**Background**

Laboratories that dispense viscous, volatile or foaming liquids in series need doses that do not depend on the liquid. Our hand-held repeating dispenser needs a disposable 5 mL positive displacement syringe tip, filled once and emptied in equal steps of 50 to 1,000 µL.

**Goals**

- Deliver 5 mL after priming, displacing 100 µL/mm within 1%; doses are judged with the dispenser to ISO 8655.
- Handle water and liquids up to 200 mPa·s.
- Leave no more than 200 µL of sample in the tip after the last dose.
- Need no more than 12 N to fill or dose water.
- Stay airtight at 0.5 bar suction.
- Reach 40 mm into wells 8 mm wide.
- Show the fill to the nearest millilitre.
- Weigh no more than 7 g and cost no more than 8 cents to make.

**Constraints**

- Volume: 8,000,000 a year.
- Single use at 15 to 40 °C with water, buffers, ethanol and dilute bleach. No lubricant may touch the sample.
- The dispenser's socket takes a flange 24 mm across and 4.2 mm high, latched underneath by two levers.
- A guide 5.4 mm wide, reaching 0.7 mm inside the rim, must pass at seven equal positions and turn the tip into line.
- At those positions, 2 mm buttons on a 20.5 mm circle end 0.8 mm below the flange's top. Round the ring they must read one pressed, two free, two pressed, two free. Pressed means at least 0.4 mm.
- The carriage grips a collar 7.2 mm across and 1.2 mm high over a 5 mm neck. With the tip empty, the collar's underside is 16.8 mm above the flange's.
- The carriage draws up to 55 mm, discards the first 2 mm as priming, and can push with 60 N, even on a blocked outlet.
- The maker is a clean-room plastics moulder without two-material presses. Fits finer than ±0.1 mm need tuning cavity by cavity.

The designer's answer:

**What the dispenser and the liquid fix**

The carriage turns 1 mm into 100 µL, so the bore must have an area of 100 mm². A 5 mL fill takes 50 mm, plus 2 mm of priming. That leaves up to 3 mm of the carriage's travel as reserve.

The worst load is a full push on a blocked outlet: 60 N / 100 mm² = 0.6 MPa, or 6 bar. The worst flow is 200 mPa·s at the end of the last dose.

**Decisions**

1. **Two pieces, with the seal part of the piston.** A separate rubber ring would add eight million pieces a year, put rubber in the sample and usually want lubricant. The cost aim rules it out, and there is no press to mould a soft seal onto the piston. The barrel is medical PP, which is translucent and resists the listed liquids. The piston is HDPE, which is softer and slides dry on PP.

2. **A parallel bore of 11.28 mm.** Its area is 99.9 mm². Even 0.1° of draft would change the diameter by 0.19 mm over 53.5 mm, and the dose by 3.3%, so the bore has none. Held to ±0.03 mm, it keeps displacement within 0.6%.

3. **A springy lip, not a solid plug.** The bead is 11.40 mm across, a squeeze of 0.12 mm. With 0.14 mm, the tightest fit would take about 12.1 N to break away, over the 12 N allowed.
   - A solid HDPE disc 1 mm thick with that squeeze would press with about 900 MPa × 0.0106 / 0.55 = 17 MPa on 35 mm². At a friction of 0.2 it would drag with about 120 N.
   - The bead therefore stands on a skirt 0.4 mm thick at its root, freed by a groove 1.6 mm deep. Estimated wall force is 28 N, so drag is 0.2 × 28 = 5.6 N.
   - Dosing pressure enters the groove and spreads the skirt. Suction of 0.5 bar pulls it in with only about 0.05 MPa × 38 mm² = 1.9 N.

4. **A spike to fill the nozzle.** After the last dose the nozzle must still be full of liquid, or air would have been dosed. The empty nozzle holds 204 µL, already over the 200 µL limit.
   - A straight 1.5 mm passage would hold less and flow more easily. But its moulding core would be 29 diameters long, and at mid-length one sixth as stiff as the tapered one.
   - The passage therefore widens from 1.5 to 3.2 mm over 44 mm, and a spike on the piston fills its upper 28 mm, 0.3 mm clear of the wall.
   - A reserve of 1.5 mm then leaves 150 µL: about 116 in the nozzle and 34 above the floor. The stroke is 1.5 + 50 + 2 = 53.5 mm.

5. **The spike's gap is set by viscous flow.** After the last dose the taper has opened the gap to 0.33 mm. At 200 mPa·s and 0.25 mL/s the annulus takes 12 × 0.2 × 0.0265 × 0.25e-6 / (π × 0.0024 × 0.00033³) = 0.6 bar, and the rest of the nozzle 0.1 bar. A home gap of 0.15 mm would raise the annulus figure about sixfold.

6. **A four-ribbed stem.** At full stroke most of the stem is outside the bore, so it must carry 60 N unsupported.
   - A solid 10 mm rod would add more than 3 g and break the mass limit.
   - A solid rod with the ribs' 24 mm² would be 5.5 mm thick and buckle at π² × 900 × 46 / 93² = 47 N.
   - Ribs 10 mm across give 102 mm⁴ and about 105 N, a little less for the narrower top. By 40 °C HDPE loses about a third of its stiffness, which leaves about 70 N before that deduction.

7. **Four guide discs, 11 mm across.** The highest sits just under the funnel when the piston is home, so the head is at most 0.14 × 94.6 / 63.2 = 0.21 mm off axis for coupling, at nominal sizes. The lowest is still in the bore at full stroke. Air passes the discs, so the space above the lip is vented.

8. **A nozzle for deep wells.** It is 47 mm long; above a 4 mm end taper it grows from 3 to 5.6 mm outside. At 40 mm depth it is 5.2 mm across in the 8 mm well. The outlet is 0.9 mm.

9. **Thin cylinder walls.** They are 0.71 mm at the foot and 0.86 mm at the top, which saves mass. The lowest tick leaves 0.62 mm, where 6 bar gives 0.6 × 5.64 / 0.62 = 5.5 MPa.

10. **A flange with seven noses.** Each is 4.4 mm wide and narrows upward to a rounded ridge, so the guide slides off it and turns the tip. The gaps are 5.6 mm at their narrowest. Code fields between the noses lie 0.3 or 1.4 mm deep, pressing a button by 0.5 mm or clearing it by 0.6 mm. The underside is flat for the latches.

11. **Stops.** Downward, a ring of the piston's face from 7 to 8.8 mm lands on the floor before the lip can: 60 N / 22.3 mm² = 2.7 MPa. Upward, the dispenser ends the stroke. Sealed travel is 64 mm, so the lip stays well inside the bore.

**Making eight million pairs**

- **Barrel:** injection moulded along its axis, without slides. One long core forms the bore, flange top and code fields, and is piloted at the outlet. An unsplit cavity forms the outside, with 0.13° of draft on the cylinder. The parting runs round the flange where the noses begin to narrow.
- **Scale:** six ticks 10 mm apart, 0.1 mm deep with 45° flanks so that they strip from the cavity once the core has drawn and the wall can give, then inked.
- **Piston:** injection moulded along its axis. Two jaws form the stem and head, and a core hollows the head. A pin forms the spike, face and groove and draws first. The bead, 0.20 mm proud a side, can then spring in and strip from an unsplit cavity, so no parting line crosses the seal.
- **Gates:** on the flange and on the head's end, away from wetted faces.
- **Fit:** bore and bead are tuned cavity by cavity to ±0.03 mm.
- **Bought parts:** none.

**Putting the tip together**

1. Let both pieces finish shrinking.
2. Ink the ticks and hang the barrel by its flange, nozzle down.
3. Centre the piston over the funnel, which closes the lip, and press it home dry.
4. Sample for leaks, sliding force and weighed doses.
5. Bag and box.

**Check against the brief**

| Target | Verdict |
|---|---|
| 5 mL after priming | Met within the 1% allowed: 50 mm at 99.9 µL/mm, 4.97 mL at the smallest bore |
| Displacement within 1% | Met if the bore holds ±0.03 mm: 0.6% at worst |
| ISO 8655 doses | To be tested with the dispenser |
| 200 mPa·s | To be tested; about 0.7 bar at 0.25 mL/s |
| 200 µL left | Met: 150 µL |
| 12 N with water | Not shown: by estimate 7.3 N to break away at nominal size and 7.3 × 0.18 / 0.12 = 11 N at the tightest fit, too close for an assumed friction. This leaves only 0.06 mm of squeeze at the loosest fit, so force and leaks are to be tested at both extremes, and the skirt thinned if it drags more |
| Airtight at 0.5 bar | To be tested, also on aged tips |
| 40 mm into 8 mm wells | Met: 47 mm nozzle, 5.6 mm at most |
| Fill shown to 1 mL | Met: translucent wall, six ticks |
| 7 g | Met: 6 g |
| 8 cents | Not costed: material, press time and assembly are to be priced before release; served by two pieces, no separate seal, thin walls and a barrel tool without slides |
| 60 N, outlet blocked | Cylinder wall met for hoop stress: 5.5 MPa, where PP yields at roughly 30 MPa. Bending at its corner with the floor is still to be worked out, as is the stem's buckling load at 40 °C with the narrower top; the ribs must be thickened if that falls short. Flange on two latches (estimated peak 18 MPa) and lip at 6 bar to be tested |
| Liquids, temperature, no lubricant | Met by PP and HDPE, assembled dry |
| Socket, guide, code and collar | Met on size: flange 24 × 4.2 mm, 5.6 mm gaps for the 5.4 mm guide, collar 7.2 × 1.2 mm on a 5 mm neck, 142.8 − 126 = 16.8 mm up; button reading to be tested |

**Weak spots**

- With bore and bead each at ±0.03 mm, the squeeze is 0.06 to 0.18 mm. At ±0.1 mm each, the lip could leak. It also relaxes in storage.
- Trapped air yields by about 60 µL at 0.7 bar until flow stops, so viscous liquids must be dosed slowly.
- Only about 34 µL covers the floor after the last dose, so the tip must be held upright. This stays open: the buyer is to be asked how far users tilt the dispenser, and more tilt needs a longer reserve, which the 200 µL limit lets grow by only 0.5 mm.
- The flange's top ring is 1.45 mm wide under 2 mm buttons.
- A loose piston can be pulled right out; the funnel leads it back.
- The tip cannot be autoclaved.

design.py (build123d, millimetres) builds the pieces and their assembly, and ends with product, the parts list, where each made piece names the folder of its shop programs. Its other words: bodies: what moves as one, the first standing still; joints: a tree, each at 0 in the pose drawn; holds_by: the pair that keeps a setting, or hand, or load; stops: copies that meet at the end of a range; order: each copy with the way it comes from, and how far; show: about six seconds of the product at work; stands: false if it is held, hung or bolted down; comes_out: pulls right out; yearly: how many are made in a year; spec: the ratings, loads, sizes and flows of such a product.

FILE: design.py
"""Positive displacement dispenser tip, 5 mL: a barrel and a piston for a repeating dispenser."""
from math import degrees, radians, tan

from build123d import *


DRAFT, FINE_R, EDGE_R, BLEND_R = 1, 0.2, 0.3, 0.5

# Barrel; heights are measured from the outlet
CYLINDER_FOOT_D, CYLINDER_TOP_D = 12.7, 13
BORE_D = 11.28  # 100 microlitres a millimetre, so without draft and held to 0.03
TIP_D, TIP_Z, TIP_R = 1.7, 4, 10  # the end taper
NOZZLE_END_D, NOZZLE_ROOT_D = 3, 5.6
OUTLET_D, THROAT_END_D, THROAT_ROOT_D = 0.9, 1.5, 3.2  # inside the nozzle
SHOULDER_Z, SHOULDER_ANGLE, SHOULDER_R = 46.8, 5, 1
FLOOR_T = 1.2
FUNNEL_Z, NECK_Z, NECK_D, FUNNEL_R = 115, 120.5, 18, 6
NECK_T = 1

# Flange: goes into the dispenser's socket, which follows no public standard; the latches hook under its flat underside
FLANGE_Z, FLANGE_D, FLANGE_H, CROWN_D = 126, 24, 4.2, 22.4
MOUTH_D, MOUTH_CONE = 19.4, (126.7, 127.9)  # cores the flange out and leads the piston in
NOSES = 7  # end in a ridge and turn the tip into line
NOSE_FOOT_W, NOSE_FOOT_H = 4.4, 1.2  # the dispenser's guide, 5.4 wide, passes between them
FIELD_W, FIELD_ANGLE, HIGH, LOW = 4, 80, 0.3, 1.4  # high fields press the dispenser's buttons
CODE = (HIGH, LOW, LOW, HIGH, HIGH, LOW, LOW)  # an odd number is high

ML_PITCH, CAPACITY_ML = 10, 5
RESERVE = 1.5  # stroke left below the lowest tick, which keeps the trapped air out of the last dose
TICK_W, TICK_H = (1.8, 4.3), (0.4, 1)  # the lowest and the highest
TICK_DEPTH = 0.1
SCALE_TURN = -23

# Piston, drawn at home; its head goes into the dispenser's carriage, which follows no public standard
LENGTH = 144
HEAD_D, GROOVE_D, FLANK = 7.2, 5, 0.5
COLLAR_Z, COLLAR_LEAD = 142.8, 0.5  # square below for the carriage's hooks, chamfered above
RINGS, BASE = ((138.3, 139.7), (135, 136.2)), (128.5, 133)  # from, to
HEAD_CORE_D, HEAD_CORE_DEPTH = 2.8, 14
STEM_D, RIB_ROOT_T, RIB_EDGE_T = 10, 1.5, 1.1  # four ribs, which narrow to the head above the last disc
GUIDES, GUIDE_Z, GUIDE_PITCH = 4, 58, 18  # discs that centre the head and stay the stem in the bore
GUIDE_D, GUIDE_T, GUIDE_DRAFT = 11, 1, 2  # air gets past them
PLATE_D, PLATE_T = 11, 2  # carries the lip
SEAT_D, FACE_D = 7, 8.8  # between them its face lands on the barrel's floor
LIP_T, LIP_LAND, LIP_LEAD, LIP_LIFT = 0.4, 0.15, 0.2, 0.25  # the seal: a bead on a springy skirt
LIP_SQUEEZE = 0.12  # on the diameter; 0.14 would take over 12 N at the tightest fit; the bead is held to 0.03
RELIEF_W, RELIEF_H = 0.5, 1.6  # the groove that frees the skirt
SPIKE_Z, SPIKE_GAP = 20, 0.3  # fills the nozzle's dead room, yet lets viscous liquids past

FLOOR_Z = SHOULDER_Z + FLOOR_T
WAIST_Z, TOP_Z = FLANGE_Z + NOSE_FOOT_H, FLANGE_Z + FLANGE_H
SCALE_H = CAPACITY_ML * ML_PITCH
LIP_D, SKIRT_D = BORE_D + LIP_SQUEEZE, PLATE_D - 2 * LIP_T


def rise(run, angle):
    return run * tan(radians(angle))


def between(ends, share):
    return ends[0] + (ends[1] - ends[0]) * share


def floor_z(d):
    """Height of the barrel's conical floor at a diameter."""
    return FLOOR_Z + rise((d - THROAT_ROOT_D) / 2, SHOULDER_ANGLE)


def spike_d(z):
    """Diameter of the spike at a height: it follows the inside of the nozzle."""
    return between((THROAT_END_D, THROAT_ROOT_D), (z - TIP_Z) / (FLOOR_Z - TIP_Z)) - 2 * SPIKE_GAP


FACE_Z, RIM_Z = floor_z(FACE_D), SHOULDER_Z + rise((CYLINDER_FOOT_D - NOZZLE_ROOT_D) / 2, SHOULDER_ANGLE)
ZERO_Z = FACE_Z + RESERVE
EDGE_Z, ROOT_Z, BACK_Z = FACE_Z + LIP_LIFT, FACE_Z + RELIEF_H, FACE_Z + PLATE_T


def section(*corners):
    """Half section about Z through (diameter, height) corners; a third number rounds a corner."""
    with BuildSketch() as half:
        Polygon(*[(d / 2, z) for d, z, *_ in corners], align=None)
        for d, z, *radius in corners:
            if radius:
                fillet(half.vertices().sort_by_distance((d / 2, z, 0))[0], radius[0])
    return Plane.XZ * half.sketch


def barrel_room():
    """The inside of the barrel, from the outlet to the mouth."""
    neck_d, (cone_foot, cone_top) = NECK_D - 2 * NECK_T, MOUTH_CONE
    with BuildPart() as room:
        revolve(section(
            (0, 0), (OUTLET_D, 0), (THROAT_END_D, TIP_Z, TIP_R), (THROAT_ROOT_D, FLOOR_Z, EDGE_R),
            (BORE_D, floor_z(BORE_D), FINE_R), (BORE_D, FUNNEL_Z, FUNNEL_R),
            (neck_d - 2 * rise(cone_foot - NECK_Z, DRAFT), NECK_Z, FUNNEL_R), (neck_d, cone_foot, BLEND_R),
            (MOUTH_D - 2 * rise(TOP_Z - cone_top, DRAFT), cone_top, BLEND_R), (MOUTH_D, TOP_Z), (0, TOP_Z)))
    return room.part


def head_core():
    """The blind hole in the piston's head."""
    foot_d, foot_z = HEAD_CORE_D - 2 * rise(HEAD_CORE_DEPTH, DRAFT), LENGTH - HEAD_CORE_DEPTH
    with BuildPart() as core:
        revolve(section((0, foot_z), (foot_d, foot_z, BLEND_R), (HEAD_CORE_D, LENGTH), (0, LENGTH)))
    return core.part


def make_barrel():
    lean = 2 * rise(TOP_Z - WAIST_Z, DRAFT)
    with BuildPart() as barrel:
        # Aligning noses, narrowing upward to a rounded ridge
        with BuildSketch(Plane.XZ) as outline:
            half = NOSE_FOOT_W / 2
            Polygon((-half, FLANGE_Z), (half, FLANGE_Z), (half, WAIST_Z), (0, TOP_Z), (-half, WAIST_Z), align=None)
            fillet(outline.vertices().sort_by(Axis.Y)[-1], FINE_R)
        nose = extrude(amount=-FLANGE_D / 2, mode=Mode.PRIVATE)
        with PolarLocations(0, NOSES):
            add(nose)
        revolve(section((0, FLANGE_Z), (FLANGE_D, FLANGE_Z, EDGE_R), (FLANGE_D, WAIST_Z), (FLANGE_D - lean, TOP_Z),
                        (0, TOP_Z)), mode=Mode.INTERSECT)

        # Nozzle, cylinder, funnel and flange
        revolve(section(
            (0, 0), (TIP_D, 0), (NOZZLE_END_D, TIP_Z, TIP_R), (NOZZLE_ROOT_D, SHOULDER_Z, BLEND_R),
            (CYLINDER_FOOT_D, RIM_Z, SHOULDER_R), (CYLINDER_TOP_D, FUNNEL_Z, FUNNEL_R),
            (NECK_D - 2 * rise(FLANGE_Z - NECK_Z, DRAFT), NECK_Z, FUNNEL_R), (NECK_D, FLANGE_Z, BLEND_R),
            (CROWN_D, FLANGE_Z), (CROWN_D, WAIST_Z), (CROWN_D - lean, TOP_Z), (0, TOP_Z)))
        add(barrel_room(), mode=Mode.SUBTRACT)

        # Code fields between the noses
        for k, depth in enumerate(CODE):
            with BuildSketch(Plane.XZ.rotated((0, 0, k * 360 / NOSES))) as field:
                with Locations((0, TOP_Z)):
                    Trapezoid(FIELD_W, depth, FIELD_ANGLE, align=(Align.CENTER, Align.MIN), rotation=180)
                fillet(field.vertices().group_by(Axis.Y)[0], EDGE_R)
            extrude(amount=FLANGE_D / 2, mode=Mode.SUBTRACT)

        # Ticks, engraved with sloping flanks
        for ml in range(CAPACITY_ML + 1):
            z, share = ZERO_Z + ml * ML_PITCH, ml / CAPACITY_ML
            d = between((CYLINDER_FOOT_D, CYLINDER_TOP_D), (z - RIM_Z) / (FUNNEL_Z - RIM_Z))
            half, arc = between(TICK_H, share) / 2, degrees(2 * between(TICK_W, share) / d)
            tick = section(*[(d + 2 * out, z + side * (half + out)) for out, side in
                             ((-TICK_DEPTH, -1), (TICK_DEPTH, -1), (TICK_DEPTH, 1), (-TICK_DEPTH, 1))])
            revolve(tick.rotate(Axis.Z, -90 - arc / 2), revolution_arc=arc, mode=Mode.SUBTRACT)
    return barrel.part


def make_piston():
    guides = [GUIDE_Z + k * GUIDE_PITCH for k in range(GUIDES)]
    base_z, base_top = BASE
    seat_z, land_z = floor_z(SEAT_D), EDGE_Z + LIP_LEAD
    with BuildPart() as piston:
        # Stem: four drafted ribs
        with BuildSketch(Plane.XY.offset(BACK_Z - EDGE_R)) as cross:
            with PolarLocations(0, 4):
                Polygon((0, -RIB_ROOT_T / 2), (STEM_D / 2, -RIB_EDGE_T / 2), (STEM_D / 2, RIB_EDGE_T / 2),
                        (0, RIB_ROOT_T / 2), align=None)
            fillet(cross.vertices().sort_by_distance((0, 0, 0))[:4], BLEND_R)
            fillet(cross.vertices().sort_by_distance((0, 0, 0))[-8:], EDGE_R)
        extrude(amount=base_z - BACK_Z + 2 * EDGE_R)
        revolve(section((PLATE_D, guides[-1]), (HEAD_D - 2 * BLEND_R, base_z + EDGE_R), (PLATE_D, base_z + EDGE_R)),
                mode=Mode.SUBTRACT)

        # Spike, face, and the plate with its sealing lip
        revolve(section(
            (0, SPIKE_Z), (spike_d(SPIKE_Z), SPIKE_Z, BLEND_R), (spike_d(seat_z), seat_z, EDGE_R), (SEAT_D, seat_z),
            (FACE_D, FACE_Z), (SKIRT_D - 2 * RELIEF_W, ROOT_Z, FINE_R), (SKIRT_D, ROOT_Z, FINE_R),
            (LIP_D - 2 * LIP_T, EDGE_Z), (LIP_D - LIP_LEAD, EDGE_Z), (LIP_D, land_z),
            (LIP_D, land_z + LIP_LAND), (PLATE_D, ROOT_Z - FINE_R, BLEND_R), (PLATE_D, BACK_Z, EDGE_R),
            (0, BACK_Z + rise(PLATE_D / 2, DRAFT))))

        # Guide discs
        swell = GUIDE_T / 2 + rise(GUIDE_D / 2, GUIDE_DRAFT)
        for z in guides:
            revolve(section((0, z - swell), (GUIDE_D, z - GUIDE_T / 2, EDGE_R), (GUIDE_D, z + GUIDE_T / 2, EDGE_R),
                            (0, z + swell)))

        # Coupling head: collar, two rings and base, cored from the top
        corners = []
        for foot, top in RINGS:
            corners += [(GROOVE_D, top + FLANK), (HEAD_D, top), (HEAD_D, foot), (GROOVE_D, foot - FLANK)]
        corners += [(GROOVE_D, base_top + FLANK), (HEAD_D, base_top), (HEAD_D, base_z)]
        revolve(section(
            (0, LENGTH), (HEAD_D - 2 * COLLAR_LEAD, LENGTH), (HEAD_D, LENGTH - COLLAR_LEAD), (HEAD_D, COLLAR_Z, FINE_R),
            (GROOVE_D, COLLAR_Z - rise((HEAD_D - GROOVE_D) / 2, DRAFT), FINE_R), *[(d, z, EDGE_R) for d, z in corners],
            (0, base_z - rise(HEAD_D / 2, GUIDE_DRAFT))))
        add(head_core(), mode=Mode.SUBTRACT)
    return piston.part


if __name__ == "__main__":
    assembly = Compound(children=[
        Location((0, 0, 0), (0, 0, SCALE_TURN)) * make_barrel(),  # Barrel-1
        Location((0, 0, 0)) * make_piston(),  # Piston-1
    ])

PRIME = 2  # the first step, which is discarded
PRIMED = RESERVE + SCALE_H
STROKE = PRIMED + PRIME  # what the dispenser draws
SEALED_TRAVEL = 64  # beyond it the lip leaves the bore
DRAG, BREAKAWAY, SEATED = 5.6, 7.3, 15  # newtons: the lip presses on the bore with 28; the face meets the floor
FLOW = 1  # newtons that move water through the nozzle at 2 mL/s
PAIR = ["Piston-1", "Barrel-1"]
COLLAR_AT, NECK_AT = [0, 0, between((COLLAR_Z, LENGTH), 0.5)], [0, 0, between((NECK_Z, FLANGE_Z), 0.5)]


def piston_act(name, start, end):
    """A move of the piston against the friction of its lip and the liquid."""
    way, liquid = (1, "suction") if end > start else (-1, "back pressure")
    run = DRAG + FLOW
    curve = [[start, BREAKAWAY], [start + way * 0.5, run], [end - way * 0.2, run], [end, run if end else SEATED]]
    return {"act": f"syringe plunger: {name}", "joint": "stroke", "from": start, "to": end, "grip": "Piston-1",
            "at": COLLAR_AT, "hold": "Barrel-1", "by": [PAIR, liquid], "curve": curve, "source": "worked"}


def barrel_act(name, mate, by, curve, source):
    """A move of the whole tip, taken at its funnel."""
    return {"act": name, "mate": mate, "from": curve[0][0], "to": curve[-1][0], "grip": "Barrel-1", "at": NECK_AT,
            "by": [by], "curve": curve, "source": source}


product = {
    "name": "Positive displacement dispenser tip, 5 mL",
    "yearly": 8000000,
    "pieces": {
        "Barrel": {"folder": "barrel", "material": "PP medical", "finish": "translucent white plastic"},
        "Piston": {"folder": "piston", "material": "HDPE", "finish": "white plastic"},
    },
    "bodies": {"barrel": ["Barrel-1"], "piston": ["Piston-1"]},
    # The piston can also turn about its axis, and slides on unsealed past this range until it is out
    "joints": [{"name": "stroke", "type": "slide", "on": "barrel", "moves": "piston", "at": [0, 0, ZERO_Z],
                "axis": [0, 0, 1], "range": [0, SEALED_TRAVEL], "comes_out": True, "holds_by": PAIR}],
    "stops": [{"joint": "stroke", "at": 0, "between": PAIR}],
    "order": [{"put": ["Barrel-1"]}, {"put": ["Piston-1"], "from": [0, 0, 1], "travel": LENGTH - SPIKE_Z}],
    "show": [{"move": {"stroke": STROKE}, "seconds": 2}, {"move": {"stroke": PRIMED}, "seconds": 0.5},
             *[{"move": {"stroke": PRIMED - ml * ML_PITCH}, "seconds": 0.6} for ml in range(1, CAPACITY_ML + 1)],
             {"move": {"stroke": 0}, "seconds": 0.5}],
    "stands": False,
    "spec": {
        "size": [FLANGE_D, FLANGE_D, LENGTH],
        "grams": 6,
        "mates": [],
        "wetted": PAIR,
        "meets": ["water", "ethanol", "bleach"],
        "range_c": [15, 40],
        "bar": 1,  # dosing a viscous liquid; filling sucks with 0.5 at most
        "loads": [{"joint": "stroke", "newtons": 60}, {"in": "Barrel-1", "bar": 6}],  # a full push, outlet blocked
        # Liquid enters and leaves by the one outlet, and "out" lies in the filled cylinder
        "flows": [{"of": "water", "bar": 1, "in": [0, 0, 0.5], "out": [0, 0, ZERO_Z + ML_PITCH],
                   "open": {"stroke": STROKE}, "bore": 0.8}],
        # In use the hand works the dispenser's levers, which hold the flange and move the collar
        "acts": [
            barrel_act("lift", "bag", "weight", [[0, 0.06], [50, 0.06]], "worked"),
            barrel_act("tip on", "repeating dispenser", "the dispenser's latch levers and sprung abutment",
                       [[0, 0], [5, 2], [8, 15], [8.5, 6], [10, 12]], "estimated"),
            piston_act("fill", 0, STROKE),
            piston_act("prime", STROKE, PRIMED),
            piston_act("dose 1 mL", PRIMED, PRIMED - ML_PITCH),
            piston_act("empty", PRIMED - ML_PITCH, 0),
            barrel_act("drop from the opened dispenser", "repeating dispenser", "weight",
                       [[10, -0.06], [0, -0.06]], "worked"),
        ],
    },
}
